**Background**

A small touring theatre company has a scene in which an old spell book, left open on a table, shuts by itself while nobody stands near it. It needs a self-closing stage book: a thick old volume that closes when an operator in the wings presses a button.

**Goals**

- Open, it looks like a worn, much-read book from 5 m, with a wad of turned leaves that goes over with the cover.
- It closes completely in 45 to 90 seconds.
- Without power it lies open, and once shut it stays shut.
- An actor or stagehand opens it again by hand, without tools.
- It lasts one run: about 200 closings, rehearsals included.

**Constraints**

- One book is wanted this year.
- Pages are A4, to match the company's printed spell sheets.
- The open book fits a table top of 600 x 360 mm. Shut, it is at most 75 mm thick, to fit its travelling case.
- Mass is at most 2.2 kg, since an actor carries it in one hand.
- It answers the company's own television handset (RC-5 code, 36 kHz infrared) from 8 m, to the right of the open book.
- No cable may lead to the table. Batteries are of a kind sold in any corner shop, and one set lasts two evenings of four hours switched on, with ten closings.
- It is used indoors, on a dry, heated stage.
- Materials and bought parts should cost no more than 150 euros. Workshop hours are counted separately.
- The maker is a prop workshop with the usual benches for metal, wood, plastics, textiles and electronics. Trade suppliers and jobbing firms are within reach for casting, moulding, welding, machining, printing, cutting and coating.

# The design

**Getting the cover off the table**

The hard moment is the first one. The open half lies flat, with its whole weight far out from the fold. I estimate 530 g for front cover, moving leaves and turned leaves, centred about 125 mm from the fold: 0.53 x 9.81 x 0.125 = 0.65 N m. Upright it needs nothing, and after that it wants to fall.

A wound spring with a latch would be cheapest. But a spring that can start the cover has nothing to work against past upright, and the book slams. A gearmotor on the hinge gives a slow closing, but it has to be back-driven whenever somebody opens the book by hand. Strings only pull, so a hand can open the book once they have been paid out. I choose a winch and strings.

The works go into the right-hand block of pages, and an arm reaches across the gutter into the left-hand leaves. The arm's pin is 37 mm from the fold, because the gutter is full of the backs of leaves. Arm and leaves therefore turn about different lines, and the cross pin at the arm's tip must slide 2 x 37 = 74 mm in a track inside the leaves. At lift-off the cross pin is 122 mm from the fold and pushes at 159 mm from the arm's own axis, so the arm needs 0.65 x 159/122 = 0.85 N m. I add 0.11 for friction.

The 150 euros decide the motor: a 28BYJ-48 geared stepper, a few euros, 34 mN m at a crawl and about 31 at a starting rate of 200 steps a second. It winds 1 mm twine on its own 5 mm shaft, at a radius of 3 mm at most.

The crank on the arm holds its string 25 mm above the pin. It can hardly be longer: in the shut book it hangs down into the block, where its top comes down to about 4 mm above the base. At lift-off its effective length is 23.5 mm. If the winch pulled it directly, even with spring help, the string would carry 0.60/0.0235 = 26 N, and the motor would need 26 x 3 = 78 mN m. So a lever goes between them. The link pulls it at an effective 25.6 mm and the winch at 83.8 mm.

Two springs take part of the load. One bends over a pulley on the arm's pin, about 12.7 N at 10 mm radius: 0.13 N m. The other pulls the lever with 4.4 N at 58 mm, worth 0.23 N m at the arm. The link carries the lever spring's share as well: (0.96 - 0.13)/0.0235 = 35 N. What remains for the winch is 0.96 - 0.36 = 0.60 N m at the arm, or 8 N in the drive string and about 23 mN m at the motor. Without springs it would be near 37, more than the motor has. The springs stay well below 0.85 N m, so the book lies open by itself.

**Over the top and down**

One motor has to lift the cover and then lower it. The crank does this by passing dead centre. The winch draws the lever in; from about 62° of the arm the springs lead and carry the crank past dead centre at about 95°. The cover then falls against the same string from the other side, is caught at about 125°, and sinks as the winch pays out. A second winch for lowering would double motor and electronics.

The catch is the roughest load. I estimate 0.2 J and up to 80 N in the link, so its strings are twisted 1.2 mm nylon, rated 300 N, which stretches. Stiff twine must not be tied in their place.

The caught cover stalls the winch, and that stall is its home position. It saves limit switches and an encoder, and a miscounted step lasts only one closing.

**Thirty millimetres of paper**

The motor settles the thickness of the fixed block. Its can begins 4.8 mm above the table and its shaft ends at 33.8, just under the top of the leaves at 34. With the 3 mm cover taken off, that is 31 mm of leaves, in five glued stacks. Each is laser-cut, so cavity, battery pockets, board seats and wire channels are outlines in flat sheets and need no tooling. Waste A4 paper costs nothing and looks right at the edges. A routed wooden box would need false page edges.

The left half must be light. Its thickest stack is 7 mm, and hollows take 45,900 mm² out of it. Left solid, at about 0.8 g/cm³ that is 0.26 kg more, or some 14 mN m more at the motor, which would then stall. So the thick moving stacks are hollowed out, down to rims and to walls along the arm's track.

Five bundles of fifteen turned leaves are pasted at their backs and curl over the gutter. Together they are 7.5 mm thick and lie in the 10 mm between the shut blocks. Windows are cut in them for the works. Two torn flaps hide the arm's tip and ride up on it.

One leather covers both boards and the spine. Because the spine lies down when the book is open, the front cover must slide 67 mm along its leaves, on two greyboard runners with caps that hook over the lowest stack.

**Frame and moving parts**

The frame is MDF, which suits a dry, heated stage, on a 4 mm base sheet: three 12 mm rails, a 16 mm motor plate, two hinge blocks and a bridge over the lever. Routing suits a single set and gives flat seats to glue; steel dowels lock the hinge blocks to the side rails. The motor plate also has an empty round seat, 34 mm across.

The lever is 9 mm MDF, 18 wide. At 80 N on an arm of 28.8 mm, its section through the pivot hole sees 2300/457 = 5 MPa, low against the 20 or so that MDF bears in bending. The arm is beech with the grain along it, because it thins to 6 mm round the 2.5 mm cross pin, and MDF could split there. Both pivots are M3 with brass bushes, since friction comes straight off the motor's margin. The crank block has a slanting string passage with a fanned mouth, so I have it printed in nylon powder.

**Power and wires**

Two 9 V blocks in series feed a 12 V regulator and four transistors for the motor. A third feeds the controller and infrared receiver through its own 5 V regulator, so the motor cannot pull the controller's supply down. The controller, the fuses and the transistors' clamp diodes aren't in the model yet: they must be chosen and given their places before release. The receiver sits in a notch of the fore-edge, facing the operator. A two-pole toggle cuts both supplies.

The motor plugs into an extension lead laid in before the paper floor is glued over it. Boards, battery clips and switch are wired on the bench and drop in as one loom.

**Putting it together**

Case first, then the fixed stacks and the cloth that binds them. The frame is built outside with lever, arm and motor, and lowered into the cavity. The loom follows. The front leaves slide over the arm's cross pin, then come the turned bundles, and last the strings and springs. Batteries lift out from above with the book open, once the motor's lead over the third is pushed aside. Once strings and spring are off the lever, the bridge comes off with one nut to free it.

**Against the brief**

- Table top: met, about 542 x 319 mm on 600 x 360.
- Shut thickness: met, 64.5 mm of the 75 allowed, with the leaves pressed flat.
- A4 pages: met, 210 x 297 mm.
- Mass: about 1.9 kg by estimate, to be weighed.
- Closing time: to be tested. I expect 41 s in, a 2 s pause and 5.1 x 4096/900 = 23 s out, 66 s in all. The middle of the travel is quicker, because the springs lead there.
- Lies open unpowered: met by calculation, 0.36 N m of spring against 0.85. Stays shut: to be tested, as I expect only about 0.12 N m in hand.
- Opening by hand: to be tested. Nothing has to be released once the winch has paid out, but the arm's spring must slip past the crank on the way back.
- Handset at 8 m: to be tested.
- No cable, corner-shop batteries: met, with three 9 V blocks inside.
- Battery life: met on paper. Eight hours at 15 mA, and about 5 more for its regulator, take 160 mAh from the third block. Ten closings at 0.12 A take 22 mAh from the pair, and its idling regulator about 40 more; each holds 550 mAh.
- 200 closings: to be tested. The catch may put 38 to 52 mN m back on a motor rated at 34, and the gear train takes a stall every time. That stays open. Softer strings are no cure, since they would give too much at lift-off. The 34 is what the motor pulls, not what its gears bear, so before release one motor must take 200 catches and still lift the cover. If it can't, a stepper with stronger gears has to replace it.
- Looks from 5 m: to be judged under the lights. The curled leaves stand higher, but the crank rises 33 mm above the right-hand page beside them and can be seen from the front. Its bare nylon is grey and would stand out against the paper, so the crank block is painted in the colour of the pages.
- Cost: not costed. The stepper, the waste paper and the missing sensors serve it, but all materials and bought parts, with the printed crank block, have yet to be priced and added up against the 150 euros before anything is ordered.

design.py (build123d, millimetres) builds the pieces and their assembly, and ends with product, the parts list, where each made piece names the folder of its shop programs. Its other words: bodies: what moves as one, the first standing still; joins: how the copies of a body hold; joints: a tree, each at 0 in the pose drawn; holds_by: the pair that keeps a setting, or hand, or load; loops: pins that close a linkage; couples: gears, screws, belts and cables; followers: pushed along until they touch; springs: their two ends; cables: drawn only; order: each copy with the way it comes from, and how far; show: about six seconds of the product at work; along: threaded on before the wire is fixed; flexes: a piece that bends as the hinge; bends: pressed aside as the other moves; in_place: wound, tied or threaded where it sits; limbs: a latch, tab or flap that bends as part of its piece; yearly: how many are made in a year; spec: the ratings, loads, sizes and flows of such a product; drives: what moves each axis; tools: tool points with their payload. Part 1 of 3:

FILE: design.py
"""A stage book that shuts itself: a winch, a lever, two strings and two springs in a block of hollowed leaves."""

import math

from build123d import *


# ---- Case. X runs from the spine edge of the fixed leaves, Y from their tail edge.
PAGE_W, PAGE_H = 210, 297  # ISO 216 A4
MID = PAGE_H / 2
COVER_W = 233
SQUARE = 11  # the covers stand out at head and tail
SKIN = 0.5  # leather, cloth and paste-downs
BOARD_T = 2
WRAP = BOARD_T / 2 + SKIN  # outer radius of the leather round a board's edge
TURN_IN = 25
COVER_T = BOARD_T + 2 * SKIN
# One leather runs over back board, spine board and front board, and bends in the two grooves between them
BACK_GROOVE, FRONT_GROOVE, JOINT_R = 8, 5, 2  # from each board to its joint
SPINE_BOARD_W = 60
LINING_LAP = 10  # on the back board and on the spine board
TROUGH_X, TROUGH_R = -3.5, 3  # the spine's lining sinks into the groove
GUTTER = 10  # between the two blocks of leaves when the book lies open
MULL_R, MULL_BRIDGE = 0.8, 4  # the cloth on the back of the leaves is cut down to this bridge where the arm passes

# ---- Fixed leaves: five glued stacks, from the back cover up
GROUND_T, FLOOR_T, TABLE_T, WALL_T = 4, 6, 5, 8
GROUND_Z = COVER_T
FLOOR_Z = GROUND_Z + GROUND_T
TABLE_Z = FLOOR_Z + FLOOR_T
WALL_Z = TABLE_Z + TABLE_T
TOP_Z = WALL_Z + WALL_T
BLOCK_TOP = TOP_Z + WALL_T
GAP_Y0, GAP_Y1 = 99, 196  # here the cavity is open to the spine
BACK_WALL = 5
CAVITY_X, CAVITY_Y = 187, 28
TOP_CAVITY_X, TOP_CAVITY_Y = 190, 23
TOP_SCOOP = [(100, TOP_CAVITY_Y), (145, 10), (178, TOP_CAVITY_Y)]
TERRACE_Y = 32
TABLE_Y = 108  # the paper floor under the lever ends here
SWEEP_R = 111  # room for the lever's point
PAIR_POCKET = (26, 225, 82, 278)  # x0, y0, x1, y1; two IEC 6LR61 blocks
POWER_POCKET = (81, 200, 134, 278)
SINGLE_POCKET = (144, 248.5, 198.5, 276)  # one IEC 6LR61 block
LOGIC_POCKET = (161, 178.5, 202, 238)
LEAD_BAY = (17, TOP_CAVITY_Y, 40, 39)
LEAD_NICHE = (12, 11, 46, TOP_CAVITY_Y)  # under the top stack, for the plug of the motor's own lead
LEAD_CHANNEL = (184, 232, 198, 266)  # the single battery's clip passes through it
SIGNAL_CHANNEL = (120, GAP_Y1, 170, 203)  # open to the cavity
SIGNAL_SLIT = (128, GAP_Y1, 131, 203)  # the wires slip down it, so that the wired boards drop in together
LEDGE, BOARD_PLAY = 1.2, 0.3  # each board lies on a rim, in a close seat
STUD_D, STUD_H, STUD_PLAY = 12, GROUND_T + FLOOR_T, 0.2  # and is screwed down on wooden studs
EYE_Y, EYE_W, EYE_DEPTH = 168, 8, 6  # notch in the fore-edge for the infrared receiver
EYE_CHANNEL = (198, EYE_Y - EYE_W / 2, 207, 190)  # from its legs to the logic board

# ---- Moving leaves, as they lie in the shut book. They turn on the mull, and the front cover slides along them as the spine lies down.
WINDOW_T, MASK_T, WELL_T, PAD_LEAF_T, FLAP_T, LIP_T, TRACK_T, SOLE_T = 1.5, 0.5, 2, 0.3, 0.2, 7, 3, 3
FOLD_X, FOLD_Z = -GUTTER / 2, BLOCK_TOP + GUTTER / 2
WINDOW_Z = BLOCK_TOP + GUTTER
MASK_Z = WINDOW_Z + WINDOW_T
WELL_Z = MASK_Z + MASK_T
PAD_LEAF_Z = WELL_Z + WELL_T
FLAP_Z = PAD_LEAF_Z + PAD_LEAF_T
LIP_Z = FLAP_Z + FLAP_T
TRACK_Z = LIP_Z + LIP_T
SOLE_Z = TRACK_Z + TRACK_T
SHUT_T = SOLE_Z + SOLE_T + COVER_T
SPINE_W = math.hypot(SHUT_T - SKIN, BACK_GROOVE - FRONT_GROOVE)  # from joint to joint
DROOP = 2.55  # past flat, until the cover's fore-edge lies on the table
LIP_BACK, TRACK_BACK, SOLE_BACK = 6, 13, 45  # cut back for the spine to swing past
WELL_X = 75
SLOT_W, SLOT_X = 21, 197  # way of the arm under the flaps
TRACK_W, TRACK_X = 34, 195  # way of the slide pin
STEM_X, STEM_Y0, STEM_Y1 = 171, 110, 169
RIM = 6  # wall round the hollows that lighten the moving half
WINDOW_X, WINDOW_STEP_X, WINDOW_Y = 172, 154, 20
SWELL_X, SWELL_ANGLE, SWELL_R = 1, 20, 18  # the uppermost leaves swell out of the gutter
RUNNER_X, RUNNER_L, RUNNER_W, RUNNER_LAP, RUNNER_PLAY, CAP_T = 45, 85, 8, 5, 0.3, 2

# ---- Flaps. Two leaves are slit along the arm and torn across, so that it lifts them. Outlines and creases are those of the flat paper.
SEAM_Y, TEAR = 145, 0.4
PAD_LEAF_GAP = (134.5, 165)
TAIL_TEAR = [(3.5, 135), (5, 145), (14, 144), (26, 146.5), (33, 145), (41, 143.5), (61, 146)]
HEAD_TEAR = [(3, 164.5), (3.5, 158), (14, 157), (23, 155), (34, 151.5), (42, 154.5), (46, 148), (53, 144.5)]
LIFT_R, CREASE_R = 4, 1
TONGUE_LIFT = 18  # beyond the well the paper rides up on the arm's tip by so much
TAIL_LIFT, HEAD_LIFT = ((0, 101), (WELL_X, 131), 14), ((WELL_X, 167), (0, 194), 13.5)  # ends of the crease, and its angle
TAIL_CREASES = [((0, 136), (WELL_X, 135), 10), ((0, 137.5), (43, 144), -16), ((0, 140), (24, 147), 48), ((48, 147), (WELL_X, 137), -30)]
HEAD_CREASES = [((WELL_X, 163), (0, 163.5), 10), ((13, 156), (0, 163), -24), ((41.5, 154), (17, 156), -40), ((WELL_X, 159), (42, 153), -26),
                ((62, 144), (43, 151), 14)]

# ---- Turned leaves: five bundles of fifteen, and one loose leaf. They are flat paper, bowed by lying over to the left.
# The leaves of a bundle are pasted only at their backs and slide on each other, so they bend 225 times more easily than one card as thick.
BUNDLES, BUNDLE_T, LEAF_T = 5, 1.5, 0.2
BUNDLE_INSET = 0.5
EASE = 1.6  # straight between two bows
LEAN_R, LEAN, LEAN_STEP = 10, 42, 3  # of the innermost bundle, and from each to the next
CURL_R, CURL_STEP = 15.5, 1.7
CROWN, ARCH_R, FALL, LANDING_R = 170, 50, 25, 30  # the curl ends at this heading; then they arch down, and flatten on the left block
FORE_WALL, FORE_STEP, LEAF_POCKET = 22, 20, 94  # the window steps in at the head; the one over the batteries ends here
STUB_Y, STUB_END, STUB_STEP = 101, 152, 12  # the windows' back walls stay standing, and follow the curl to this heading
LEAF_STRIPS = [(BUNDLE_INSET, WINDOW_Y), (GAP_Y1, PAIR_POCKET[1]), (PAIR_POCKET[3], PAGE_H - BUNDLE_INSET)]
LAST_STRIPS = [(7, 30), (206, 229), (280, PAGE_H)]
LAST_WALL, LAST_STEP, LAST_STEP_Y, LAST_POCKET = 21, 16, 181, 125
TIP_IN, LAST_RISE, ROLL_X, SKEW, LAST_R = 2.5, 31, 0.5, 3.5, 30  # the loose leaf is pasted in by its edge, and has slewed toward the head
BUNDLES_TURN, UNCURLS_AT, UNCURL = 80, 150, 119
LAST_TURN, LAST_UNCURLS_AT, LAST_UNCURL, LAST_AXIS_SKEW = 69, 135, 130, 1.9

# ---- Frame
BASE_STEP = (77, 86)  # here its tail edge steps in, clear of the paper floor
BASE_PLAY = 0.5
BASE_T = 4
BASE_TOP = COVER_T + BASE_T
RAIL_W, RAIL_T = 20, 12
RAIL_TOP = BASE_TOP + RAIL_T
RAIL_END = 183
MIDDLE_START = 73  # the arm's tail swings down in front of it
FRAME_Y0, FRAME_Y1 = MID - 1.5 * RAIL_W, MID + 1.5 * RAIL_W
ARM_X, ARM_Z = 32, 39
POST_W = 17
LAP = RAIL_W / 2  # half lap of hinge block and rail
RELIEF_R = 2.2  # at the root of the lap
DOWEL_D, DOWEL_HOLE, DOWEL_Z = 5, 5.05, 12.5
LONG_DOWEL, SHORT_DOWEL = 50, 35
RECESS_AT, RECESS_R, RECESS_DEPTH = (136, 137), 30, 1.5
PIN_D, PIN_HOLE, PIN_CHAMFER = 3, 3.2, 0.3  # both pivots are M3
NUT_FLATS, NUT_H = 5.5, 2.4
BOLT_L, BOLT_HEAD, BOLT_BORE, BOLT_SUNK, KEY_HOLE = 25, 5.5, 6, 6.5, 4  # ISO 4762 M3 from below
BRIDGE_X0, BRIDGE_X1, BRIDGE_H, BRIDGE_BEVEL = 89, 174, 15, 2
NOTCH_W, NOTCH_H, ROUTER_R = 44, 10.4, 3.5
BRIDGE_PINS = (100, 162.5)  # glued in the rail; the bridge lifts off them
BRIDGE_PIN_L, BRIDGE_PIN_HOLE, BRIDGE_PIN_DEPTH = 12, 3.1, 7
SCREW_HOLE = 3.2
SMALL_D, SMALL_L, SMALL_HOLE, SMALL_PILOT = 2.2, 9.5, 2.4, 1.6

# ---- Motor plate
PLATE_T = 16
PLATE_TOP = BASE_TOP + PLATE_T
PLATE_X0, PLATE_Y0 = 8, 35
EAR_PAD = (5.5, 62)  # the plate is wider under the motor's inner ear
VEE = [(69, PLATE_Y0), (39, 65), (87, TABLE_Y + 0.5)]
TONGUE_X0, TONGUE_X1 = 77, 109
SPARE_AT, SPARE_D = (28.5, 86), 34
NAILS = [(30, 110.5), (14, 111)]  # the second is a spare place for the spring
NAIL_D, NAIL_L, NAIL_HEAD, NAIL_PROUD = 1.6, 12, 3.8, 5
NAIL_PILOT, NAIL_PILOT_DEPTH = 1.3, 5.5

# ---- Motor: geared stepper, 28BYJ-48 pattern
MOTOR_X, MOTOR_Y = 27, 48
MOTOR_CAN, MOTOR_CAN_H, MOTOR_OFFSET = 28, 19, 8
MOTOR_EAR_PITCH, MOTOR_WIDTH, MOTOR_EAR_W, MOTOR_EAR_T, MOTOR_HOLE = 35, 42, 7, 0.8, 4.2
MOTOR_BOSS, MOTOR_BOSS_H = 9, 1.5
MOTOR_SHAFT, MOTOR_SHAFT_L, MOTOR_FLATS, MOTOR_FLATS_L = 5, 10, 3, 6
MOTOR_BOX_W, MOTOR_BOX_OUT = 14.6, 17
MOTOR_Z = PLATE_TOP + MOTOR_EAR_T
MOTOR_SEAT = MOTOR_CAN + 0.2
MOTOR_SCREWS = [(MOTOR_X + side * MOTOR_EAR_PITCH / 2, MOTOR_Y) for side in (-1, 1)]
WINCH_Y = MOTOR_Y + MOTOR_OFFSET
# At 4096 half steps a turn the motor pulls with 34 mN m up to 120 Hz, and with less and less above that, down to nothing at 1000 Hz
MOTOR_STEPS, MOTOR_TORQUE, TOP_RATE = 4096, 0.034, 900  # the controller never steps faster than TOP_RATE
HUB_D, HUB_L = 11, 2  # the string is knotted through it, and winds on the shaft below
HUB_TIE_D, HUB_TIE_R = 1.3, 3.5
HUB_BORE, HUB_FLATS = MOTOR_SHAFT + 0.2, MOTOR_FLATS + 0.2  # keyed by the shaft's two flats, and glued
HUB_Z = MOTOR_Z + MOTOR_SHAFT_L - HUB_L
SHIM_D, SHIM_T, SHIM_PLAY = 10, 0.2, 0.06  # DIN 988, glued on the motor's boss as the drum's lower flange
TWINE = 1.2
DRIVE_TWINE = 1  # thinner, so that its 5.7 turns lie in one layer on the 6.3 between shim and hub

# ---- Link: a short string comes out of the crank block, and the long one is tied from it to a staple in the lever.
# Both are nylon, whose stretch cushions the catch of the cover.
STAPLE_WIRE, STAPLE_R, STAPLE_HOLE = 1.6, 2.5, 1.7
STAPLE_PROUD, STAPLE_SUNK = 4, 8  # to the middle of its crown, and to its points
LOOP_R, KNOT_D, SHORT_STRING, MIDDLE_KNOT = 1.5, 2.6, 8, 60

# ---- Lever. Its own Y points to the short end.
LEVER_X, LEVER_Y = 131, MID - RAIL_W
LEVER_ANGLE, LEVER_SWING = 29, 67.2  # just enough for the arm's crank to pass its dead centre
LEVER_W, LEVER_T, LEVER_SHORT, LEVER_LONG, LEVER_BEVEL = 18, 9, 36, 109, 0.6
LEVER_SHOULDERS = (103, 96.5)  # the point fits the corner of the cavity
WASHER_T = 0.5
POST_L = NOTCH_H - 2 * WASHER_T  # the bolt clamps this post between two washers, and the lever turns on it
LEVER_Z = RAIL_TOP + (NOTCH_H - LEVER_T) / 2
LEVER_STAPLE = (4, 28.5)  # on top of the corner, with each leg 5 from the edges
DRIVE_HOLE, TIE_D = (0, -103), 2
CLIP_AT, CLIP_W, CLIP_T, CLIP_LEG, CLIP_OVER = 89.5, 13, 0.8, 7, 2
CLIP_HOLE, CLIP_HOLE_D = (-9, 3), 2  # near the corner, for a plain hook to reach
HOOK_AT = (CLIP_HOLE[0], CLIP_HOLE[1] - CLIP_AT)
HOOK_ROOM_R = 3  # notch in the lever under the hook
BUSH_D, BUSH_BORE, BUSH_CHAMFER, GLUE_GAP = 5, 3.1, 0.3, 0.02
LEVER_BUSH_D, LEVER_BORE, RUNNING_PLAY = 7, 5, 0.06

# ---- Arm. Its own origin is the hinge pin, its tip lies toward -X.
ARM_L, ARM_W = 160, 18
ARM_ABOVE, ARM_BELOW, ARM_TIP_R, ARM_SADDLE, ARM_TAPER = 5.5, 4.5, 3, 8, 34  # it thins from the collar to its tip
TAIL_L, TAIL_ABOVE, TAIL_BELOW, TAIL_STEP, TAIL_STEP_W = 30, 3, 5.5, 1.5, 9.5
SLIDE_D, SLIDE_L = 2.5, 32
SLIDE_Z = TRACK_Z + TRACK_T / 2
ARM_SLOPE = DROOP + math.degrees(math.asin(
    (SLIDE_Z - FOLD_Z + (ARM_Z - FOLD_Z) * math.cos(math.radians(DROOP)) - (ARM_X - FOLD_X) * math.sin(math.radians(DROOP))) / ARM_L))
ARM_SWING = 180 + ARM_SLOPE - math.degrees(math.asin((SLIDE_Z - ARM_Z) / ARM_L))
ARM_LET_GO, ARM_CAUGHT = 62, 125  # here the springs take it from the winch, and here, past dead centre, the strings catch it
HINGE_L, HINGE_Y0, HINGE_THREADS = 82, 104, (17, 10)
PULLEY_D, PULLEY_W, PULLEY_ROOT, PULLEY_GROOVE = 18, 6, 15, 2.6
PULLEY_ROOM = PULLEY_D / 2 + 1
SPRING_Y = -(ARM_W - PULLEY_W) / 2
ARM_HUB_W = ARM_W - PULLEY_W
CRANK_Y = PULLEY_W / 2
# Sections of the crank block: height, its two ends along the arm, its two sides, and the radius of its corners
CRANK_SECTIONS = [(0, -9, 8.5, -2.5, 8.8, 3.5), (9, -10, 8.5, -3, 9, 4), (17, -10, 8, -3, 9, 4), (20.5, -8.5, 7.2, -2, 8.3, 3.5), (22, -6, 5.5, 0, 7, 2.5)]
CRANK_TAPER = 2  # its head side is shorter at each end
CRANK_KNOT = (3, 4.5, 25)  # a stopper knot, from the hinge pin; the string turns about it
CRANK_MOUTH_W, CRANK_MOUTH = 1.6, (-30, 105)  # the mouth fans out between these headings, so that the string doesn't chafe
CRANK_BORE_D, CRANK_BORE_FALL = 3, 15  # the string's end runs on through the block, and is made fast to a nail
ARM_NAIL, ARM_NAIL_PROUD = (-14.5, 4.5), 2.5
CRANK_SCREWS = [(side * 5.5, CRANK_Y) for side in (-1, 1)]  # from below
CRANK_SCREW_L, CRANK_SEAT, CRANK_PILOT, CRANK_PILOT_DEPTH = 16, 2.5, 2.3, 9
COLLAR_X0, COLLAR_X1, COLLAR_T, COLLAR_R = -32, -19, 4, 3
COLLAR_NOSE, COLLAR_NOSE_W = 3.5, 8
RIDGE_L, RIDGE_W, RIDGE_H = 4, 6, 1
COLLAR_SCREWS = [(-26.5, side * 5.5) for side in (-1, 1)]
COLLAR_EYE_X, COLLAR_EYE_Y, COLLAR_EYE = -21.5, -2, 2  # toward the pulley, so that the spring slips off the crank block as the book is opened
LOOP_ROOM_X, LOOP_ROOM_D, LOOP_ROOM_H = -20.5, 6, 1.6  # under the eye
HOOK_X, HOOK_Z = -19.5, ARM_ABOVE + (COLLAR_T + LOOP_ROOM_H) / 2  # middle of the spring's loop, which goes round the collar's edge
SPRING_EASE = 18  # from the collar's eye the spring bends aside, past the crank block and on to the pulley

# ---- Springs
# The springs help the winch to lift the cover, yet let the book lie open and stay shut without power. The arm's spring is no stronger
# than it must be to carry the crank over its dead centre, for the strings have to catch the cover beyond it.
# The winch starts at 200 Hz and speeds up to TOP_RATE as the load falls. The caught cover stalls it at that speed, and that is its home,
# so no error of the count outlasts one closing. After a pause it pays out, and lowers the cover on the strings.
ARM_WIRE, ARM_SPRING_D, ARM_COILS, ARM_SPRING_FREE = 0.65, 5, 80, 116  # 0.28 N/mm
LEVER_WIRE, LEVER_SPRING_D, LEVER_COILS, LEVER_SPRING_FREE = 0.45, 5.5, 70, 55  # 0.046 N/mm
ANCHOR_X, ANCHOR_Z = 169, 31.5  # its top is level with the fixed leaves, under the shut cover
ANCHOR_D, ANCHOR_SUNK, ANCHOR_FLAT, ANCHOR_EYE, ANCHOR_END = 3, 10, 5, 1.6, 2.5
ANCHOR_LOOP = (-0.8, 2)  # from its eye to the middle of the spring's loop, which goes over its top
ANCHOR_L = ANCHOR_SUNK + ANCHOR_Z - RAIL_TOP + ANCHOR_END

# ---- Main switch
SWITCH_AT = (63, 183)
SWITCH_PLATE = [(-16, -16.5), (16, -16.5), (20, -11.5), (0, 9), (-20, -11.5)]
SWITCH_PLATE_T, SWITCH_HOLE = 1, 6.2
SWITCH_SCREWS = [(side * 9, -12.5) for side in (-1, 1)]
SWITCH_SCALLOP_R, SWITCH_SCALLOP = 14, 4.5  # room for the switch in the rail
SPACER_D, SPACER_H = 6, 5
SWITCH_Z = RAIL_TOP + SPACER_H
HEX_SCREW_D, HEX_SCREW_L, HEX_SCREW_PILOT = 2.9, 13, 2
SWITCH_D, SWITCH_BUSH, SWITCH_L, SWITCH_W, SWITCH_H = 6, 9, 13.2, 12.2, 9.7
SWITCH_LEVER, SWITCH_TIP, SWITCH_TILT, SWITCH_PIVOT = 10.5, 3, 12.5, 6.9
SWITCH_TX, SWITCH_TY, SWITCH_TAG = 4.7, 2.4, (0.8, 2, 4.2)

# ---- Batteries, IEC 6LR61
CELL_W, CELL_D, CELL_H, CELL_CASE = 26.5, 17.5, 48.5, 46.2
CELL_PITCH, CELL_STUD, CELL_NECK, CELL_SOCKET, CELL_SNAP_H = 12.7, 5.8, 5.2, 8, CELL_H - CELL_CASE
CELL_TOTAL, CELL_CW, CELL_CD = 51.7, 26, 13
CELL_Z = TABLE_Z + CELL_D / 2
CELL_PLAY = 0.4
PAD_W, PAD_H, PAD_T, PAD_SQUEEZED = 26, 12, 6, 4  # foam in a niche of the wall presses each battery and its clip endwise
PAIR_Y = PAIR_POCKET[3] - CELL_TOTAL
PAIR_X1 = PAIR_POCKET[0] + 2 * CELL_W + 3 * CELL_PLAY  # a rib of the table stack parts the pair from the power board
SINGLE_X1 = SINGLE_POCKET[0] + CELL_TOTAL

# ---- Circuit boards: corner, size, columns and rows of holes, and colour
PCB_T, GRID, PERF_D = 1.6, 2.54, 1
POWER = {"at": (83, 201), "size": (48, 74), "holes": (18, 28), "colour": "#70745c"}
LOGIC = {"at": (164, 179), "size": (34, 56), "holes": (12, 21), "colour": "#b87834"}
PCB_TOP = TABLE_Z + PCB_T
FET_COLUMN, FET_ROWS = 4, (2, 7, 12, 17)
GATE_LINKS = [((2, row + 1), (13, 6 + k)) for k, row in enumerate(FET_ROWS)]
DRAIN_LINKS = [((1, row), (13, 15 + k)) for k, row in enumerate(FET_ROWS)]
SOCKET_AT = (15, 9)  # five ways
SOCKET_PITCH, SOCKET_ENDS, SOCKET_T, SOCKET_H = 2.5, 4.9, 5.8, 7  # JST XH
FIRST_CELL_PADS, SECOND_CELL_PADS = [(0, 15), (0, 14)], [(16, 27), (15, 27)]  # plus, minus
POWER_SWITCH_PADS = [(11, 26), (10, 26)]
POWER_SIGNAL_PADS = [(15, 5 - k) for k in range(5)]  # ground and the four gates
LOGIC_LINKS = [((4, 17 - k), (7, 15 - k)) for k in range(4)]
RECEIVER_LINKS = [((4, row), (9, row)) for row in (11, 10)]  # its supply and its signal
SUPPLY_LINK = ((6, 5), (6, 20))
LOGIC_CELL_PADS, LOGIC_SWITCH_PADS = [(10, 1), (10, 2)], [(9, 1), (8, 1)]
LOGIC_SIGNAL_PADS = [(9, 16 - k) for k in range(5)]
CONTROLLER_AT, RECEIVER_AT = (1.5, 12.5), (10, 6)  # the receiver's socket, JST XH, three ways
RECEIVER_W, RECEIVER_H, RECEIVER_T, LENS_R, LENS_OUT = 6, 7, 4, 2.3, 1.6  # TSOP34136
RECEIVER_LEG, RECEIVER_LEG_L = 0.5, 2.5
POWER_REGULATOR, LOGIC_REGULATOR = (10, 22), (7, 2)
TAB_REACH, TAB_HOLE, TAB_END, TAB_T = 16.66, 3.5, 19.5, 1.3  # JEDEC TO-220, lying flat; from the middle pin's hole
CASE_X0, CASE_X1, CASE_W, CASE_H = 3.8, 13, 10, 4.4
LEG_W, LEG_T, LEG_Z, SOLDER_D = 0.8, 0.5, 2.6, 1.9
BOARD_SCREW_D, BOARD_SCREW_L, BOARD_SCREW_PILOT = 2.9, 9.5, 2
WIRE, THIN_WIRE, PLUG_H = 1.2, 0.8, 9.2

BOTTOM = (Align.CENTER, Align.CENTER, Align.MIN)
TOP = (Align.CENTER, Align.CENTER, Align.MAX)


# ---- Outlines and folded sections

def corners(x0, y0, x1, y1):
    return [(x0, y0), (x1, y0), (x1, y1), (x0, y1)]


def outline(*shapes):
    """A sketch of one or more polygons."""
    with BuildSketch() as sketch:
        for points in shapes:
            with BuildLine():
                left_handed = sum(a[0] * b[1] - a[1] * b[0] for a, b in zip(points, points[1:] + points[:1])) < 0
                Polyline(*(points[::-1] if left_handed else points), close=True)
            make_face()
    return sketch.sketch


def turned(point, angle):
    return tuple(Vector(*point).rotate(Axis.Z, angle))[:2]


def folds(path):
    """Straights and bends, as (length, angle), of a sheet whose middle passes the corners (x, z, radius)."""
    legs = [Vector(b[0] - a[0], b[1] - a[1]) for a, b in zip(path, path[1:])]
    runs, used = [], 0
    for before, after, (_, _, radius) in zip(legs, legs[1:], path[1:]):
        turn = math.atan2(before.cross(after).Z, before.dot(after))
        setback = radius * math.tan(abs(turn) / 2)
        runs += [(before.length - used - setback, 0), (radius * abs(turn), math.degrees(turn))]
        used = setback
    return runs + [(legs[-1].length - used, 0)]


def bowed(start, heading, length, *bends):
    """The corners of a sheet that sets out from start; each bend is the straight before it, its radius and its angle."""
    path, point = [(*start, 0)], Vector(*start)
    for straight, radius, angle in bends:
        setback = radius * math.tan(math.radians(abs(angle) / 2))
        corner = point + turned((straight + setback, 0), heading)
        heading, length = heading + angle, length - straight - radius * math.radians(abs(angle))
        path, point = [*path, (corner.X, corner.Y, radius)], corner + turned((setback, 0), heading)
    end = point + turned((length, 0), heading)
    return [*path, (end.X, end.Y, 0)]


def blank_length(path):
    return sum(length for length, _ in folds(path))


def along(path, distance, beside=0):
    """The point at a distance along a folded sheet, beside its middle."""
    point = Vector(*path[0][:2])
    way = (Vector(*path[1][:2]) - point).normalized()
    for length, angle in folds(path):
        step = max(min(distance, length), 0)
        half = angle * step / length / 2
        chord = step * math.sin(math.radians(half)) / math.radians(half) if half else step
        point, way = point + way.rotate(Axis.Z, half) * chord, way.rotate(Axis.Z, 2 * half)
        distance -= length
    return point + way.rotate(Axis.Z, 90) * beside


def folded(path, thickness, y, start=0, end=None):
    """The section of a folded sheet between two distances along it, standing at y and facing -Y."""
    end = blank_length(path) if end is None else end
    with BuildSketch(Plane.XZ.offset(-y)) as section:
        with BuildLine():
            passed = 0
            for length, angle in folds(path):
                a, b, passed = max(start, passed), min(end, passed + length), passed + length
                for side in (-thickness / 2, thickness / 2) if b - a > 1e-6 else ():
                    if angle:
                        ThreePointArc(*(along(path, s, side) for s in (a, (a + b) / 2, b)))
                    else:
                        Line(along(path, a, side), along(path, b, side))
            for s in (start, end):
                Line(along(path, s, -thickness / 2), along(path, s, thickness / 2))
        make_face()
    return section.sketch


def strip(path, thickness, y0, y1, start=0, end=None):
    """Adds a strip of folded sheet to the part in hand."""
    extrude(folded(path, thickness, y0, start, end), amount=y1 - y0, dir=(0, 1, 0))


def creased(blank, thickness, creases):
    """A flat sheet, bent along creases in any direction: start, end, inner radius and angle. What lies to their left turns up."""
    panels, bends = [(blank.face(), Location())], []
    for start, end, radius, angle in creases:
        run, middle = Vector(*end) - Vector(*start), radius + thickness / 2
        line, width = Plane(Vector(*start) + run / 2, x_dir=run, z_dir=(0, 0, 1)).location, middle * math.radians(abs(angle))
        zone = line * Rectangle(run.length + 2 * thickness, width).face()
        face, place = panels.pop(max(range(len(panels)), key=lambda k: (panels[k][0].area - sum(f.area for f in panels[k][0].cut(zone).faces()))))
        axis = Pos(0, -width / 2, thickness / 2 + math.copysign(middle, angle))

        def bent(part):
            return place * line * axis * Rot(angle * part, 0, 0) * axis.inverse() * Pos(0, -width * part, 0)

        for side in face.cut(zone).faces():
            beyond = side.distance_to(zone.edges().sort_by(Axis((0, 0, 0), run.rotate(Axis.Z, 90)))[-1]) < 1e-4
            panels.append((side, bent(1) * line.inverse() if beyond else place))
        steps = 2 * math.ceil(abs(angle) / 30)
        for band in (line.inverse() * band for band in face.intersect(zone).faces()):
            ends = [[v.X for v in band.vertices().sort_by(Axis.X) if abs(v.Y - y) < 1e-4] for y in (-width / 2, width / 2)]
            sections = []
            for part in (k / steps for k in range(steps + 1)):
                x0, x1 = (ends[0][k] + (ends[1][k] - ends[0][k]) * part for k in (0, -1))
                sections.append(bent(part) * Wire.make_polygon([(x, width * (part - 0.5), z) for x, z in corners(x0, 0, x1, thickness)]))
            bends += [Solid.make_loft(sections[k:k + 3]) for k in range(0, steps, 2)]
    with BuildPart() as sheet:
        add([*bends, *(place * Solid.extrude(face, (0, 0, thickness)) for face, place in panels)])
    return sheet.part


def on(place, x, y, z):
    return (place * Location((x, y, z))).position


# ---- Case

BOARD = (0, WRAP - SQUARE, COVER_W - WRAP, PAGE_H + SQUARE - WRAP)
SPINE_BOARD = ((SPINE_W - SPINE_BOARD_W) / 2, BOARD[1], (SPINE_W + SPINE_BOARD_W) / 2, BOARD[3])
PASTE_DOWN = (LINING_LAP, TURN_IN - SQUARE, COVER_W - TURN_IN, PAGE_H + SQUARE - TURN_IN)
MITRE_GAP = 0.6

OPENED = Pos(FOLD_X, 0, FOLD_Z) * Rot(0, -180 - DROOP, 0) * Pos(-FOLD_X, 0, -FOLD_Z)
BACK_JOINT = Vector(-BACK_GROOVE, 0, SKIN / 2)
JOINT_SEEN = on(OPENED.inverse(), *BACK_JOINT)  # from the moving leaves
SLIP = JOINT_SEEN.X + math.sqrt(SPINE_W ** 2 - (SHUT_T - SKIN / 2 - JOINT_SEEN.Z) ** 2) + FRONT_GROOVE
FRONT_CASE = OPENED * Location((SLIP, PAGE_H, SHUT_T), (180, 0, 0))
FRONT_JOINT = on(FRONT_CASE, -FRONT_GROOVE, PAGE_H, SKIN / 2)
SPINE_RISE = math.degrees(math.asin((FRONT_JOINT.Z - BACK_JOINT.Z) / SPINE_W))
SPINE_SWING = 90 - SPINE_RISE + math.degrees(math.asin((BACK_GROOVE - FRONT_GROOVE) / SPINE_W))
SPINE_CASE = Pos(BACK_JOINT) * Rot(0, SPINE_RISE, 0) * Location((0, PAGE_H, -SKIN / 2), (0, 0, 180))


def side_view(place, x, z, radius=0):
    """A corner of a folded sheet, from a point in another frame."""
    point = on(place, x, 0, z)
    return point.X, point.Z, radius


def make_cover_board():
    with BuildPart() as board:
        extrude(outline(corners(*BOARD)), amount=BOARD_T)
    return board.part


def make_spine_board():
    with BuildPart() as board:
        extrude(outline(corners(*SPINE_BOARD)), amount=BOARD_T)
    return board.part


def turn_ins():
    """The three mitred flaps of a cover: tail, fore-edge, head."""
    (x0, y0, x1, y1), (_, v0, u1, v1), g = BOARD, PASTE_DOWN, MITRE_GAP
    return [[(x0, y0), (x1 - g, y0), (u1 - g, v0), (x0, v0)],
            [(x1, y0 + g), (x1, y1 - g), (u1, v1 - g), (u1, v0 + g)],
            [(x1 - g, y1), (x0, y1), (x0, v1), (u1 - g, v1)]]


def head_caps():
    """The two flaps of the spine. The turn-in is notched at the joints, so that they bend freely."""
    (x0, y0, x1, y1), (_, v0, _, v1) = SPINE_BOARD, PASTE_DOWN
    return [corners(x0, y0, x1, v0), corners(x1, y1, x0, v1)]


def turned_in(flaps):
    with BuildPart() as leather:
        for flap in flaps:
            start, end = Vector(*flap[0], WRAP), Vector(*flap[1], WRAP)
            with BuildSketch(Plane(start, x_dir=(0, 0, 1), z_dir=end - start)):
                Circle(WRAP)
                Circle(WRAP - SKIN, mode=Mode.SUBTRACT)
                Rectangle(2 * WRAP, WRAP, align=(Align.CENTER, Align.MIN), mode=Mode.INTERSECT)
            extrude(amount=(end - start).length)
            with BuildSketch(Plane.XY.offset(COVER_T - SKIN)):
                add(outline(flap))
            extrude(amount=SKIN)
    return leather.part


CASE_PATH = [side_view(FRONT_CASE, BOARD[2], SKIN / 2), (FRONT_JOINT.X, FRONT_JOINT.Z, JOINT_R), (BACK_JOINT.X, BACK_JOINT.Z, JOINT_R),
             (BOARD[2], SKIN / 2, 0)]


def make_covering():
    """One leather over the whole case, as the book lies open."""
    cover, caps = turned_in(turn_ins()), turned_in(head_caps())
    with BuildPart() as covering:
        strip(CASE_PATH, SKIN, BOARD[1], BOARD[3])
        add([cover, SPINE_CASE * caps, FRONT_CASE * cover])
    return covering.part


def make_paste_down():
    with BuildPart() as paste_down:
        extrude(outline(corners(*PASTE_DOWN)), amount=SKIN)
    return paste_down.part


LINING_Z = COVER_T - SKIN / 2
LINING_PATH = [side_view(SPINE_CASE, SPINE_BOARD[0] + LINING_LAP, LINING_Z), side_view(SPINE_CASE, SPINE_BOARD[0] - 1, LINING_Z, JOINT_R),
               (TROUGH_X, SKIN, TROUGH_R), (-SKIN, LINING_Z, 1), (LINING_LAP, LINING_Z, 0)]


def make_spine_lining():
    """Runs from the spine board to the back board, and sinks into the groove between them: the floor of the gutter."""
    with BuildPart() as lining:
        strip(LINING_PATH, SKIN, PASTE_DOWN[1], PASTE_DOWN[3])
    return lining.part


MULL_Z = BLOCK_TOP - SKIN / 2
MULL_END = on(OPENED, -SKIN / 2, 0, LIP_Z)
MULL_PATH = [(-SKIN / 2, GROUND_Z, 0), (-SKIN / 2, MULL_Z, MULL_R),
             (MULL_END.X - (MULL_Z - MULL_END.Z) * math.tan(math.radians(DROOP)), MULL_Z, MULL_R), (MULL_END.X, MULL_END.Z, 0)]
MULL_TABS = [(0, GAP_Y0), (GAP_Y1, PAGE_H)]


def make_mull():  # the cloth that is glued over the backs of all the leaves, and binds them
    with BuildPart() as mull:
        strip(MULL_PATH, SKIN, 0, PAGE_H, 0, MULL_BRIDGE)
        for y0, y1 in MULL_TABS:
            strip(MULL_PATH, SKIN, y0, y1)
    return mull.part


def make_runner():  # glued inside the front cover, which slides on it along the sole
    with BuildPart() as runner:
        extrude(outline(corners(0, 0, RUNNER_L, RUNNER_W)), amount=SOLE_T + RUNNER_PLAY)
    return runner.part


def make_runner_cap():  # hooks over the sole
    with BuildPart() as cap:
        extrude(outline(corners(0, 0, RUNNER_L, RUNNER_W + RUNNER_LAP)), amount=CAP_T)
    return cap.part


# ---- Fixed leaves

PAGE = corners(0, 0, PAGE_W, PAGE_H)
PLATE_BAY = [(BACK_WALL, TERRACE_Y), (VEE[0][0] + 4, TERRACE_Y), (VEE[1][0] + 2.5, VEE[1][1] - 0.5),
             (VEE[2][0] + 0.5, TABLE_Y), (BACK_WALL, TABLE_Y)]


def around(board, margin):
    """A circuit board's outline, larger by a margin."""
    (x, y), (w, h) = board["at"], board["size"]
    return corners(x - margin, y - margin, x + w + margin, y + h + margin)


def hole_at(board, column, row):
    """Place of a hole of the 2.54 grid, from the board's corner."""
    return tuple(size / 2 + (k - (count - 1) / 2) * GRID for size, count, k in zip(board["size"], board["holes"], (column, row)))


def tab_hole(board, hole, way):
    """The same for the hole in the tab of a TO-220 case, from its middle pin's hole and the way it lies."""
    return Vector(hole_at(board, *hole)) + (way * TAB_REACH, 0)


# The screws go through the tabs of both regulators and of one transistor
POWER_STUDS = [tab_hole(POWER, *tab) + POWER["at"] for tab in ((POWER_REGULATOR, -1), ((FET_COLUMN, FET_ROWS[2]), 1))]
LOGIC_STUD = tab_hole(LOGIC, LOGIC_REGULATOR, -1) + LOGIC["at"]


def cavity(x, y):
    return [(BACK_WALL, y), (x, y), (x, GAP_Y1), (0, GAP_Y1), (0, GAP_Y0), (BACK_WALL, GAP_Y0)]


def pockets():
    return [corners(*box) for box in (PAIR_POCKET, POWER_POCKET, SINGLE_POCKET, LOGIC_POCKET)]


def lead_bay():
    return [corners(*LEAD_BAY), corners(*LEAD_NICHE)]


def pad_niches():
    return [corners(PAIR_POCKET[0], PAIR_Y - PAD_SQUEEZED, PAIR_X1, PAIR_POCKET[3]),
            corners(*SINGLE_POCKET[:2], SINGLE_X1 + PAD_SQUEEZED, SINGLE_POCKET[3])]


def base_bay(play=0):
    x0, x1, y0, y1 = play, CAVITY_X - play, GAP_Y0 + play, GAP_Y1 - play
    return [(x0, y0), (BASE_STEP[0] - play, y0), (BASE_STEP[1] - play, TABLE_Y + play), (x1, TABLE_Y + play), (x1, y1), (x0, y1)]


def make_ground_leaves():
    with BuildPart() as leaves:
        with BuildSketch():
            add(outline(PAGE))
            add(outline(base_bay()), mode=Mode.SUBTRACT)
            with Locations((MOTOR_X, MOTOR_Y)):
                Circle(MOTOR_CAN / 2 + 0.5, mode=Mode.SUBTRACT)
            with Locations(*POWER_STUDS):
                Circle((STUD_D + STUD_PLAY) / 2, mode=Mode.SUBTRACT)
            add(outline(*lead_bay()), mode=Mode.SUBTRACT)
        extrude(amount=GROUND_T)
    return leaves.part


def make_floor_leaves():
    with BuildPart() as leaves:
        with BuildSketch():
            add(outline(PAGE))
            add(outline(cavity(CAVITY_X, TOP_CAVITY_Y), around(POWER, -LEDGE), around(LOGIC, -LEDGE), corners(*SIGNAL_CHANNEL),
                        corners(*LEAD_CHANNEL), corners(*LEAD_NICHE)), mode=Mode.SUBTRACT)
        extrude(amount=FLOOR_T)
    return leaves.part


def make_packing_leaves():  # carries the paper floor; the motor's extension lead is laid round it
    way = 14
    with BuildPart() as leaves:
        extrude(outline([(VEE[0][0] + 3, TOP_CAVITY_Y + way), (CAVITY_X - way, TOP_CAVITY_Y + way), (CAVITY_X - way, TABLE_Y - 1),
                         (VEE[2][0] + 3, TABLE_Y - 1), (VEE[1][0] + 5, VEE[1][1])]), amount=FLOOR_T)
    return leaves.part


def make_table_leaves():
    with BuildPart() as leaves:
        with BuildSketch():
            add(outline(PAGE))
            add(outline(corners(0, GAP_Y0, BACK_WALL, GAP_Y1), corners(BACK_WALL, TABLE_Y, CAVITY_X, GAP_Y1), PLATE_BAY,
                        *lead_bay(), *pad_niches(), around(LOGIC, BOARD_PLAY), around(POWER, BOARD_PLAY)), mode=Mode.SUBTRACT)
            add(outline(corners(*LEAD_CHANNEL), corners(*EYE_CHANNEL), corners(*SIGNAL_SLIT)), mode=Mode.SUBTRACT)
        extrude(amount=TABLE_T)
    return leaves.part


def power_mouth():
    return corners(POWER_POCKET[0], GAP_Y1, POWER_POCKET[2], POWER_POCKET[1])


def make_wall_leaves():
    with BuildPart() as leaves:
        with BuildSketch(mode=Mode.PRIVATE) as swing:
            with Locations((LEVER_X, LEVER_Y)):
                Circle(SWEEP_R)
            add(outline(corners(0, 0, CAVITY_X, TERRACE_Y)), mode=Mode.INTERSECT)
        with BuildSketch():
            add(outline(PAGE))
            add(outline(cavity(CAVITY_X, TERRACE_Y), corners(LEVER_X, CAVITY_Y, CAVITY_X, TERRACE_Y), *lead_bay(),
                        power_mouth(), *pockets(), *pad_niches()), mode=Mode.SUBTRACT)
            add(swing.sketch, mode=Mode.SUBTRACT)
            with Locations((PAGE_W, EYE_Y)):
                Rectangle(2 * EYE_DEPTH, EYE_W, mode=Mode.SUBTRACT)
        extrude(amount=WALL_T)
    return leaves.part


def make_top_leaves():
    with BuildPart() as leaves:
        with BuildSketch():
            add(outline(PAGE))
            add(outline(cavity(TOP_CAVITY_X, TOP_CAVITY_Y), power_mouth(), *pockets()), mode=Mode.SUBTRACT)
            with BuildLine():
                ThreePointArc(*TOP_SCOOP)
                Line(TOP_SCOOP[2], TOP_SCOOP[0])
            make_face(mode=Mode.SUBTRACT)
        extrude(amount=WALL_T)
    return leaves.part


def make_board_stud():
    with BuildPart() as post:
        Cylinder(STUD_D / 2, STUD_H, align=BOTTOM)
        Hole(BOARD_SCREW_PILOT / 2)
    return post.part


def make_battery_pad():
    with BuildPart() as foam:
        Box(PAD_W, PAD_H, PAD_T, align=BOTTOM)
    return foam.part


# ---- Moving leaves

WELL = corners(0, GAP_Y0, WELL_X, GAP_Y1)
STEM = corners(WELL_X, STEM_Y0, STEM_X, STEM_Y1)
ARM_SLOT = corners(0, MID - SLOT_W / 2, SLOT_X, MID + SLOT_W / 2)
LEDGE_Y = RIM + RUNNER_LAP + RUNNER_PLAY  # of the sole, under the runners' caps


def hollows(back, edge=RIM):
    """The two hollows either side of the slide pin's track."""
    rail = TRACK_W / 2 + RIM
    return [corners(back, edge, PAGE_W - RIM, MID - rail), corners(back, MID + rail, PAGE_W - RIM, PAGE_H - edge)]


def moving_stack(thickness, back, *windows):
    with BuildPart() as leaves:
        with BuildSketch():
            add(outline(corners(back, 0, PAGE_W, PAGE_H)))
            add(outline(*windows), mode=Mode.SUBTRACT)
        extrude(amount=thickness)
    return leaves.part


def make_sole_leaves():
    return moving_stack(SOLE_T, SOLE_BACK, ARM_SLOT, *hollows(0, LEDGE_Y))


def make_track_leaves():
    return moving_stack(TRACK_T, TRACK_BACK, ARM_SLOT, corners(0, MID - TRACK_W / 2, TRACK_X, MID + TRACK_W / 2), *hollows(0))


def make_lip_leaves():
    return moving_stack(LIP_T, LIP_BACK, ARM_SLOT, *hollows(LIP_BACK + RIM))


def make_well_leaves():
    x0, x1, x2 = RIM, WELL_X + RIM, PAGE_W - RIM
    return moving_stack(WELL_T, 0, WELL, STEM, *(
        [(x0, edge), (x2, edge), (x2, stem), (x1, stem), (x1, well), (x0, well)]
        for edge, well, stem in ((RIM, GAP_Y0 - RIM, STEM_Y0 - RIM), (PAGE_H - RIM, GAP_Y1 + RIM, STEM_Y1 + RIM))))


def swell_path(depth, thickness):
    """Leaves that lie at a depth under the uppermost rise out of the gutter, and settle flat."""
    middle = depth + thickness / 2
    rise = [(SWELL_X + middle * math.sin(math.radians(SWELL_ANGLE)), middle * math.cos(math.radians(SWELL_ANGLE)) - depth), -SWELL_ANGLE, PAGE_W - SWELL_X]
    bends = [(EASE, SWELL_R - middle, 1.5 * SWELL_ANGLE), (EASE, SWELL_R + middle, -0.5 * SWELL_ANGLE)]
    lacking = thickness / 2 - bowed(*rise, *bends)[-1][1]
    return bowed(*rise, bends[0], (EASE + lacking / math.sin(math.radians(SWELL_ANGLE / 2)), *bends[1][1:]))


def bowed_sheet(path, thickness, bands):
    with BuildPart() as leaves:
        for x0, y0, x1, y1 in bands:
            strip(path, thickness, y0, y1, x0, x1)
    return leaves.part


MASK_PATH, WINDOW_PATH, SWELL_L = swell_path(WINDOW_T, MASK_T), swell_path(0, WINDOW_T), PAGE_W - SWELL_X
MASK_BANDS = [(0, 0, SWELL_L, GAP_Y0), (WELL_X, GAP_Y0, SWELL_L, STEM_Y0), (STEM_X, STEM_Y0, SWELL_L, STEM_Y1), (WELL_X, STEM_Y1, SWELL_L, GAP_Y1),
              (0, GAP_Y1, SWELL_L, PAGE_H)]
WINDOW_BANDS = [(0, 0, SWELL_L, WINDOW_Y), (WINDOW_X, WINDOW_Y, SWELL_L, STEM_Y1), (WINDOW_STEP_X, STEM_Y1, SWELL_L, GAP_Y1), (0, GAP_Y1, SWELL_L, PAGE_H)]


def make_masking_leaf():
    return bowed_sheet(MASK_PATH, MASK_T, MASK_BANDS)


def make_window_leaves():
    return bowed_sheet(WINDOW_PATH, WINDOW_T, WINDOW_BANDS)


def lift(crease, radius):
    """The arm lifts the paper on each side of it along one slanting crease."""
    return (*crease[:2], radius, -crease[2])


def pad_leaf_blank():
    with BuildSketch() as blank:
        add(outline(PAGE))
        add(outline(corners(0, PAD_LEAF_GAP[0], WELL_X, PAD_LEAF_GAP[1]), STEM), mode=Mode.SUBTRACT)
    return blank.sketch

def flap_blank(torn, edge, seam, side):
    """Half a leaf, from its head or tail edge to the seam over the arm. Beyond the well a tongue is cut free, as far as the side of the stem."""
    inward = math.copysign(TEAR, seam - side)
    return outline([(0, edge), (0, torn[0][1]), *torn, (WELL_X, seam), (WELL_X, side), (STEM_X, side), (STEM_X, side + inward),
                    (WELL_X + TEAR, side + inward), (WELL_X + TEAR, seam), (PAGE_W, seam), (PAGE_W, edge)])


def flap_creases(first, others):
    return [lift(first, LIFT_R + PAD_LEAF_T), *((start, end, CREASE_R, -angle) for start, end, angle in others)]


PAD_LEAF = pad_leaf_blank(), PAD_LEAF_T, [lift(crease, LIFT_R) for crease in (TAIL_LIFT, HEAD_LIFT)]
TAIL_FLAP = flap_blank(TAIL_TEAR, 0, SEAM_Y, STEM_Y0), FLAP_T, flap_creases(TAIL_LIFT, TAIL_CREASES)
HEAD_FLAP = flap_blank(HEAD_TEAR, PAGE_H, SEAM_Y + TEAR, STEM_Y1), FLAP_T, flap_creases(HEAD_LIFT, HEAD_CREASES)


def make_pad_leaf():
    """The floor of the well; its two square ends lie on the flaps."""
    return creased(*PAD_LEAF)


def make_tail_flap():
    return creased(*TAIL_FLAP)


def make_head_flap():
    return creased(*HEAD_FLAP)


# ---- Turned leaves

BOUND_TILT = 180 - UNCURLS_AT
BOUND = Pos(FOLD_X, 0, BLOCK_TOP) * Rot(0, BOUND_TILT, 0)  # a bundle's own X lies along the top of its curl
LOOSE = Pos(TIP_IN, 0, BLOCK_TOP + CREASE_R + LEAF_T) * Rot(0, -LAST_RISE, 0) * Pos(0, 0, -CREASE_R - LEAF_T) * Rot(0, 0, -SKEW)


def bundle_path(k):
    """A bundle stands up from the mull, leans to the right, curls over, and flattens on the one before it."""
    lean, radius, stub = LEAN + k * LEAN_STEP, CURL_R + k * CURL_STEP, STUB_END - k * STUB_STEP
    foot = [turned(((k - (BUNDLES - 1) / 2) * BUNDLE_T, 0), BOUND_TILT), 90 + BOUND_TILT, PAGE_W]
    bends = [(EASE, LEAN_R - k * BUNDLE_T, -lean), (EASE, radius, stub - 90 + lean), (EASE, radius, CROWN - stub),
             (EASE, ARCH_R + k * BUNDLE_T, 180 + FALL - CROWN)]
    landing = (LANDING_R - k * BUNDLE_T, DROOP - FALL)
    x, z, _ = bowed(*foot, *bends, (0, *landing))[-1]
    height = WINDOW_Z - (k + 0.5) * BUNDLE_T - on(OPENED.inverse() * BOUND, x, 0, z).Z
    return bowed(*foot, *bends, (height / math.sin(math.radians(FALL - DROOP)), *landing))


def leaf_bands(strips, wall, step, step_y, pocket):
    """What the knife has left of a turned leaf: x0, y0, x1, y1 of each band when it lies flat."""
    tail, middle, head = strips
    return [*((0, y0, PAGE_W, y1) for y0, y1 in strips), (PAGE_W - wall, tail[1], PAGE_W, step_y),
            (PAGE_W - wall - step, step_y, PAGE_W, middle[0]), (pocket, middle[1], PAGE_W, head[0])]


def bundle_bands(k):
    stub = sum(length for length, _ in folds(bundle_path(k))[:5]) - EASE / 2
    return [*leaf_bands(LEAF_STRIPS, FORE_WALL, FORE_STEP, STEM_Y1, LEAF_POCKET),
            (0, WINDOW_Y, stub, STUB_Y), (0, PAIR_POCKET[1], stub, PAIR_POCKET[3] - TEAR)]


def bundle_of_leaves(k):
    return bowed_sheet(bundle_path(k), BUNDLE_T, bundle_bands(k))


def make_first_bundle():
    return bundle_of_leaves(0)


def make_second_bundle():
    return bundle_of_leaves(1)


def make_third_bundle():
    return bundle_of_leaves(2)


def make_fourth_bundle():
    return bundle_of_leaves(3)


def make_fifth_bundle():
    return bundle_of_leaves(4)


def allowance(radius, angle):
    return (radius + LEAF_T / 2) * math.radians(angle)


def loose_creases():
    """The loose leaf rises from its pasted edge, and rolls over askew. Its own Y lies along that roll, and its own X up the rising part."""
    turn = 180 + FALL - LAST_RISE
    edge, roll = -allowance(CREASE_R, LAST_RISE) / 2, ROLL_X + allowance(LAST_R, turn) / 2
    return [(turned((edge, -SQUARE), SKEW), turned((edge, PAGE_H + SQUARE), SKEW), CREASE_R, LAST_RISE),
            ((roll, PAGE_H + SQUARE), (roll, -SQUARE), LAST_R, turn)]


def loose_blank():
    bands = [*leaf_bands(LAST_STRIPS, LAST_WALL, LAST_STEP, LAST_STEP_Y, LAST_POCKET),
             (0, 0, TIP_IN - LEAF_T, GAP_Y0), (0, GAP_Y1, TIP_IN - LEAF_T, PAIR_POCKET[3])]
    back = TIP_IN + allowance(CREASE_R, LAST_RISE)
    return outline(*([turned((x - back, y), SKEW) for x, y in corners(*band)] for band in bands))


LOOSE_LEAF = loose_blank(), LEAF_T, loose_creases()


def make_loose_leaf():
    return creased(*LOOSE_LEAF)


# ---- Frame

def make_base_sheet():
    with BuildPart() as base:
        extrude(outline(base_bay(BASE_PLAY)), amount=BASE_T)
        with Locations((LEVER_X, LEVER_Y)):
            Hole(KEY_HOLE / 2)
        with Locations(LOGIC_STUD):
            Hole((STUD_D + STUD_PLAY) / 2)
    return base.part


def side_rail(side):
    """Outline of the rail at the head (1) or tail (-1) side. Rails have their origin on the book's middle line."""
    x0, x1, inner = ARM_X - POST_W / 2, ARM_X + POST_W / 2, side * RAIL_W / 2
    lap, outer = inner + side * LAP, inner + side * RAIL_W
    with BuildSketch() as sketch:
        add(outline([(x0, lap), (x1, lap), (x1, inner), (RAIL_END, inner), (RAIL_END, outer), (x0, outer)]))
        with Locations((x1 - RELIEF_R, lap)):
            Circle(RELIEF_R, mode=Mode.SUBTRACT)
    return sketch.sketch


def dowel_hole(z):
    with BuildSketch(Plane.XZ) as sketch:
        with Locations((ARM_X, z)):
            Circle(DOWEL_HOLE / 2)
    return sketch.sketch


def recess():
    with BuildSketch(Plane.XY.offset(RAIL_T)) as sketch:
        with Locations((RECESS_AT[0], RECESS_AT[1] - MID)):
            Circle(RECESS_R)
    return sketch.sketch


HEAD_RAIL_PILOTS = [(SWITCH_AT[0] + x, SWITCH_AT[1] + y - MID) for x, y in SWITCH_SCREWS]
HEX_SCREW_DEPTH = HEX_SCREW_L - SPACER_H - SWITCH_PLATE_T + 1


def make_head_rail():
    with BuildPart() as rail:
        with BuildSketch():
            add(side_rail(1))
            with Locations((SWITCH_AT[0], 1.5 * RAIL_W + SWITCH_SCALLOP_R - SWITCH_SCALLOP)):
                Circle(SWITCH_SCALLOP_R, mode=Mode.SUBTRACT)
        extrude(amount=RAIL_T)
        extrude(recess(), amount=-RECESS_DEPTH, mode=Mode.SUBTRACT)
        extrude(dowel_hole(DOWEL_Z - BASE_TOP), amount=2 * RAIL_W, both=True, mode=Mode.SUBTRACT)
        with Locations(*[(x, y, RAIL_T) for x, y in HEAD_RAIL_PILOTS]):
            Hole(HEX_SCREW_PILOT / 2, HEX_SCREW_DEPTH)
    return rail.part


def make_middle_rail():
    with BuildPart() as rail:
        extrude(outline(corners(MIDDLE_START, -RAIL_W / 2, RAIL_END, RAIL_W / 2)), amount=RAIL_T)
        extrude(recess(), amount=-RECESS_DEPTH, mode=Mode.SUBTRACT)
        with Locations((ANCHOR_X, SPRING_Y, RAIL_T)):
            Hole(ANCHOR_D / 2, ANCHOR_SUNK)
    return rail.part


def make_tail_rail():
    with BuildPart() as rail:
        extrude(side_rail(-1), amount=RAIL_T)
        extrude(dowel_hole(DOWEL_Z - BASE_TOP), amount=2 * RAIL_W, both=True, mode=Mode.SUBTRACT)
        with Locations(*[(x, -RAIL_W, RAIL_T) for x in BRIDGE_PINS]):
            Hole(PIN_D / 2, BRIDGE_PIN_L / 2)
        with Locations(Location((LEVER_X, -RAIL_W, 0), (180, 0, 0))):
            CounterBoreHole(PIN_HOLE / 2, BOLT_BORE / 2, BOLT_SUNK)
    return rail.part


def make_hinge_block():
    """Lies on its inner face, with the hinge pin at its origin."""
    height = ARM_Z - BASE_TOP
    with BuildPart() as block:
        with BuildSketch():
            Circle(POST_W / 2)
            Rectangle(POST_W, height, align=(Align.CENTER, Align.MAX))
        extrude(amount=RAIL_W)
        with Locations((0, -height, RAIL_W)):
            Box(POST_W, RAIL_T, LAP, align=(Align.CENTER, Align.MIN, Align.MAX), mode=Mode.SUBTRACT)
        Hole(PIN_HOLE / 2)
        with Locations((0, DOWEL_Z - ARM_Z)):
            Hole(DOWEL_HOLE / 2)
    return block.part


def make_bridge():
    """Stands on its origin, which is on the lever's axis."""
    with BuildPart() as bridge:
        with BuildSketch(Plane.XZ) as profile:
            add(outline(corners(BRIDGE_X0 - LEVER_X, 0, BRIDGE_X1 - LEVER_X, BRIDGE_H)))
            chamfer(profile.vertices().group_by(Axis.Y)[-1], BRIDGE_BEVEL)
            RectangleRounded(NOTCH_W, 2 * NOTCH_H, ROUTER_R, mode=Mode.SUBTRACT)
        extrude(amount=RAIL_W / 2, both=True)
        Hole(PIN_HOLE / 2)
        with Locations(*[Location((x - LEVER_X, 0, 0), (180, 0, 0)) for x in BRIDGE_PINS]):
            Hole(BRIDGE_PIN_HOLE / 2, BRIDGE_PIN_DEPTH)
    return bridge.part


def make_motor_plate():
    with BuildPart() as plate:
        with BuildSketch() as plan:
            add(outline([(EAR_PAD[0], PLATE_Y0), *VEE, (TONGUE_X1, VEE[2][1]), (TONGUE_X1, FRAME_Y0), (PLATE_X0, FRAME_Y0),
                         (PLATE_X0, EAR_PAD[1] + 8), EAR_PAD]))
            for corner in (VEE[1], VEE[2], (PLATE_X0, EAR_PAD[1] + 8)):
                fillet(plan.vertices().sort_by_distance((*corner, 0))[0], ROUTER_R)
            with Locations(SPARE_AT):
                Circle(SPARE_D / 2, mode=Mode.SUBTRACT)
            with Locations((MOTOR_X, MOTOR_Y)):
                Circle(MOTOR_SEAT / 2, mode=Mode.SUBTRACT)
                Rectangle(MOTOR_BOX_W + 0.6, MOTOR_CAN, align=(Align.CENTER, Align.MAX), mode=Mode.SUBTRACT)
        extrude(amount=PLATE_T)
        with Locations((TONGUE_X0, VEE[1][1], RAIL_T)):
            Box(TONGUE_X1, TONGUE_X1, PLATE_T, align=Align.MIN, mode=Mode.SUBTRACT)
        with BuildSketch(Plane.XZ.offset(-SPARE_AT[1])):
            with Locations((ARM_X, DOWEL_Z - BASE_TOP)):
                Circle(DOWEL_HOLE / 2)
        extrude(amount=SPARE_AT[1] - FRAME_Y0, mode=Mode.SUBTRACT)
        with Locations(*[(x, y, PLATE_T) for x, y in MOTOR_SCREWS]):
            Hole(SMALL_PILOT / 2, SMALL_L)
        with Locations(*[(x, y, PLATE_T) for x, y in NAILS]):
            Hole(NAIL_PILOT / 2, NAIL_PILOT_DEPTH)
    return plate.part


def make_switch_plate():
    with BuildPart() as plate:
        with BuildSketch() as plan:
            add(outline(SWITCH_PLATE))
            fillet(plan.vertices(), 1)
            Circle(SWITCH_HOLE / 2, mode=Mode.SUBTRACT)
            with Locations(*SWITCH_SCREWS):
                Circle(SCREW_HOLE / 2, mode=Mode.SUBTRACT)
        extrude(amount=SWITCH_PLATE_T)
    return plate.part


def make_spring_anchor():
    """A rod with a hammered end; its origin is its foot."""
    flat, round_end = ANCHOR_L - ANCHOR_FLAT, ANCHOR_L - ANCHOR_FLAT - 1.2 * ANCHOR_D
    with BuildPart() as anchor:
        Cylinder(ANCHOR_D / 2, round_end, align=BOTTOM)
        with BuildSketch(Plane.XY.offset(round_end)):
            Circle(ANCHOR_D / 2)
        with BuildSketch(Plane.XY.offset(flat)) as eye:
            SlotOverall(1.96 * ANCHOR_D, 0.4 * ANCHOR_D, rotation=90)
        loft()
        extrude(eye.sketch, amount=ANCHOR_FLAT)
        with Locations(Location((0, 0, ANCHOR_L - ANCHOR_END), (0, 90, 0))):
            Hole(ANCHOR_EYE / 2)
    return anchor.part


def rod(diameter, length, lead_in=PIN_CHAMFER):
    with BuildPart() as pin:
        Cylinder(diameter / 2, length, align=BOTTOM)
        chamfer(pin.edges().filter_by(GeomType.CIRCLE), lead_in)
    return pin.part


def make_hinge_pin():  # threaded M3 at both ends, plain where the arm runs
    return rod(PIN_D, HINGE_L)


def make_slide_pin():
    return rod(SLIDE_D, SLIDE_L)


def make_pulley():
    with BuildPart() as pulley:
        with BuildSketch(Plane.XZ):
            add(outline(corners(BUSH_BORE / 2, 0, PULLEY_D / 2, PULLEY_W)))
            with Locations((PULLEY_ROOT / 2 + PULLEY_GROOVE, PULLEY_W / 2)):
                Circle(PULLEY_GROOVE, mode=Mode.SUBTRACT)
        revolve(axis=Axis.Z)
    return pulley.part


# ---- Winch, lever and arm

def hub_blank():
    with BuildSketch() as socket:
        Circle(HUB_BORE / 2)
        Rectangle(HUB_D, HUB_FLATS, mode=Mode.INTERSECT)
    with BuildSketch() as blank:
        Circle(HUB_D / 2)
        add(socket.sketch, mode=Mode.SUBTRACT)
    return blank.sketch


def make_hub():
    with BuildPart() as hub:
        extrude(hub_blank(), amount=HUB_L)
        with Locations((0, HUB_TIE_R, HUB_L)):
            Hole(HUB_TIE_D / 2)
    return hub.part
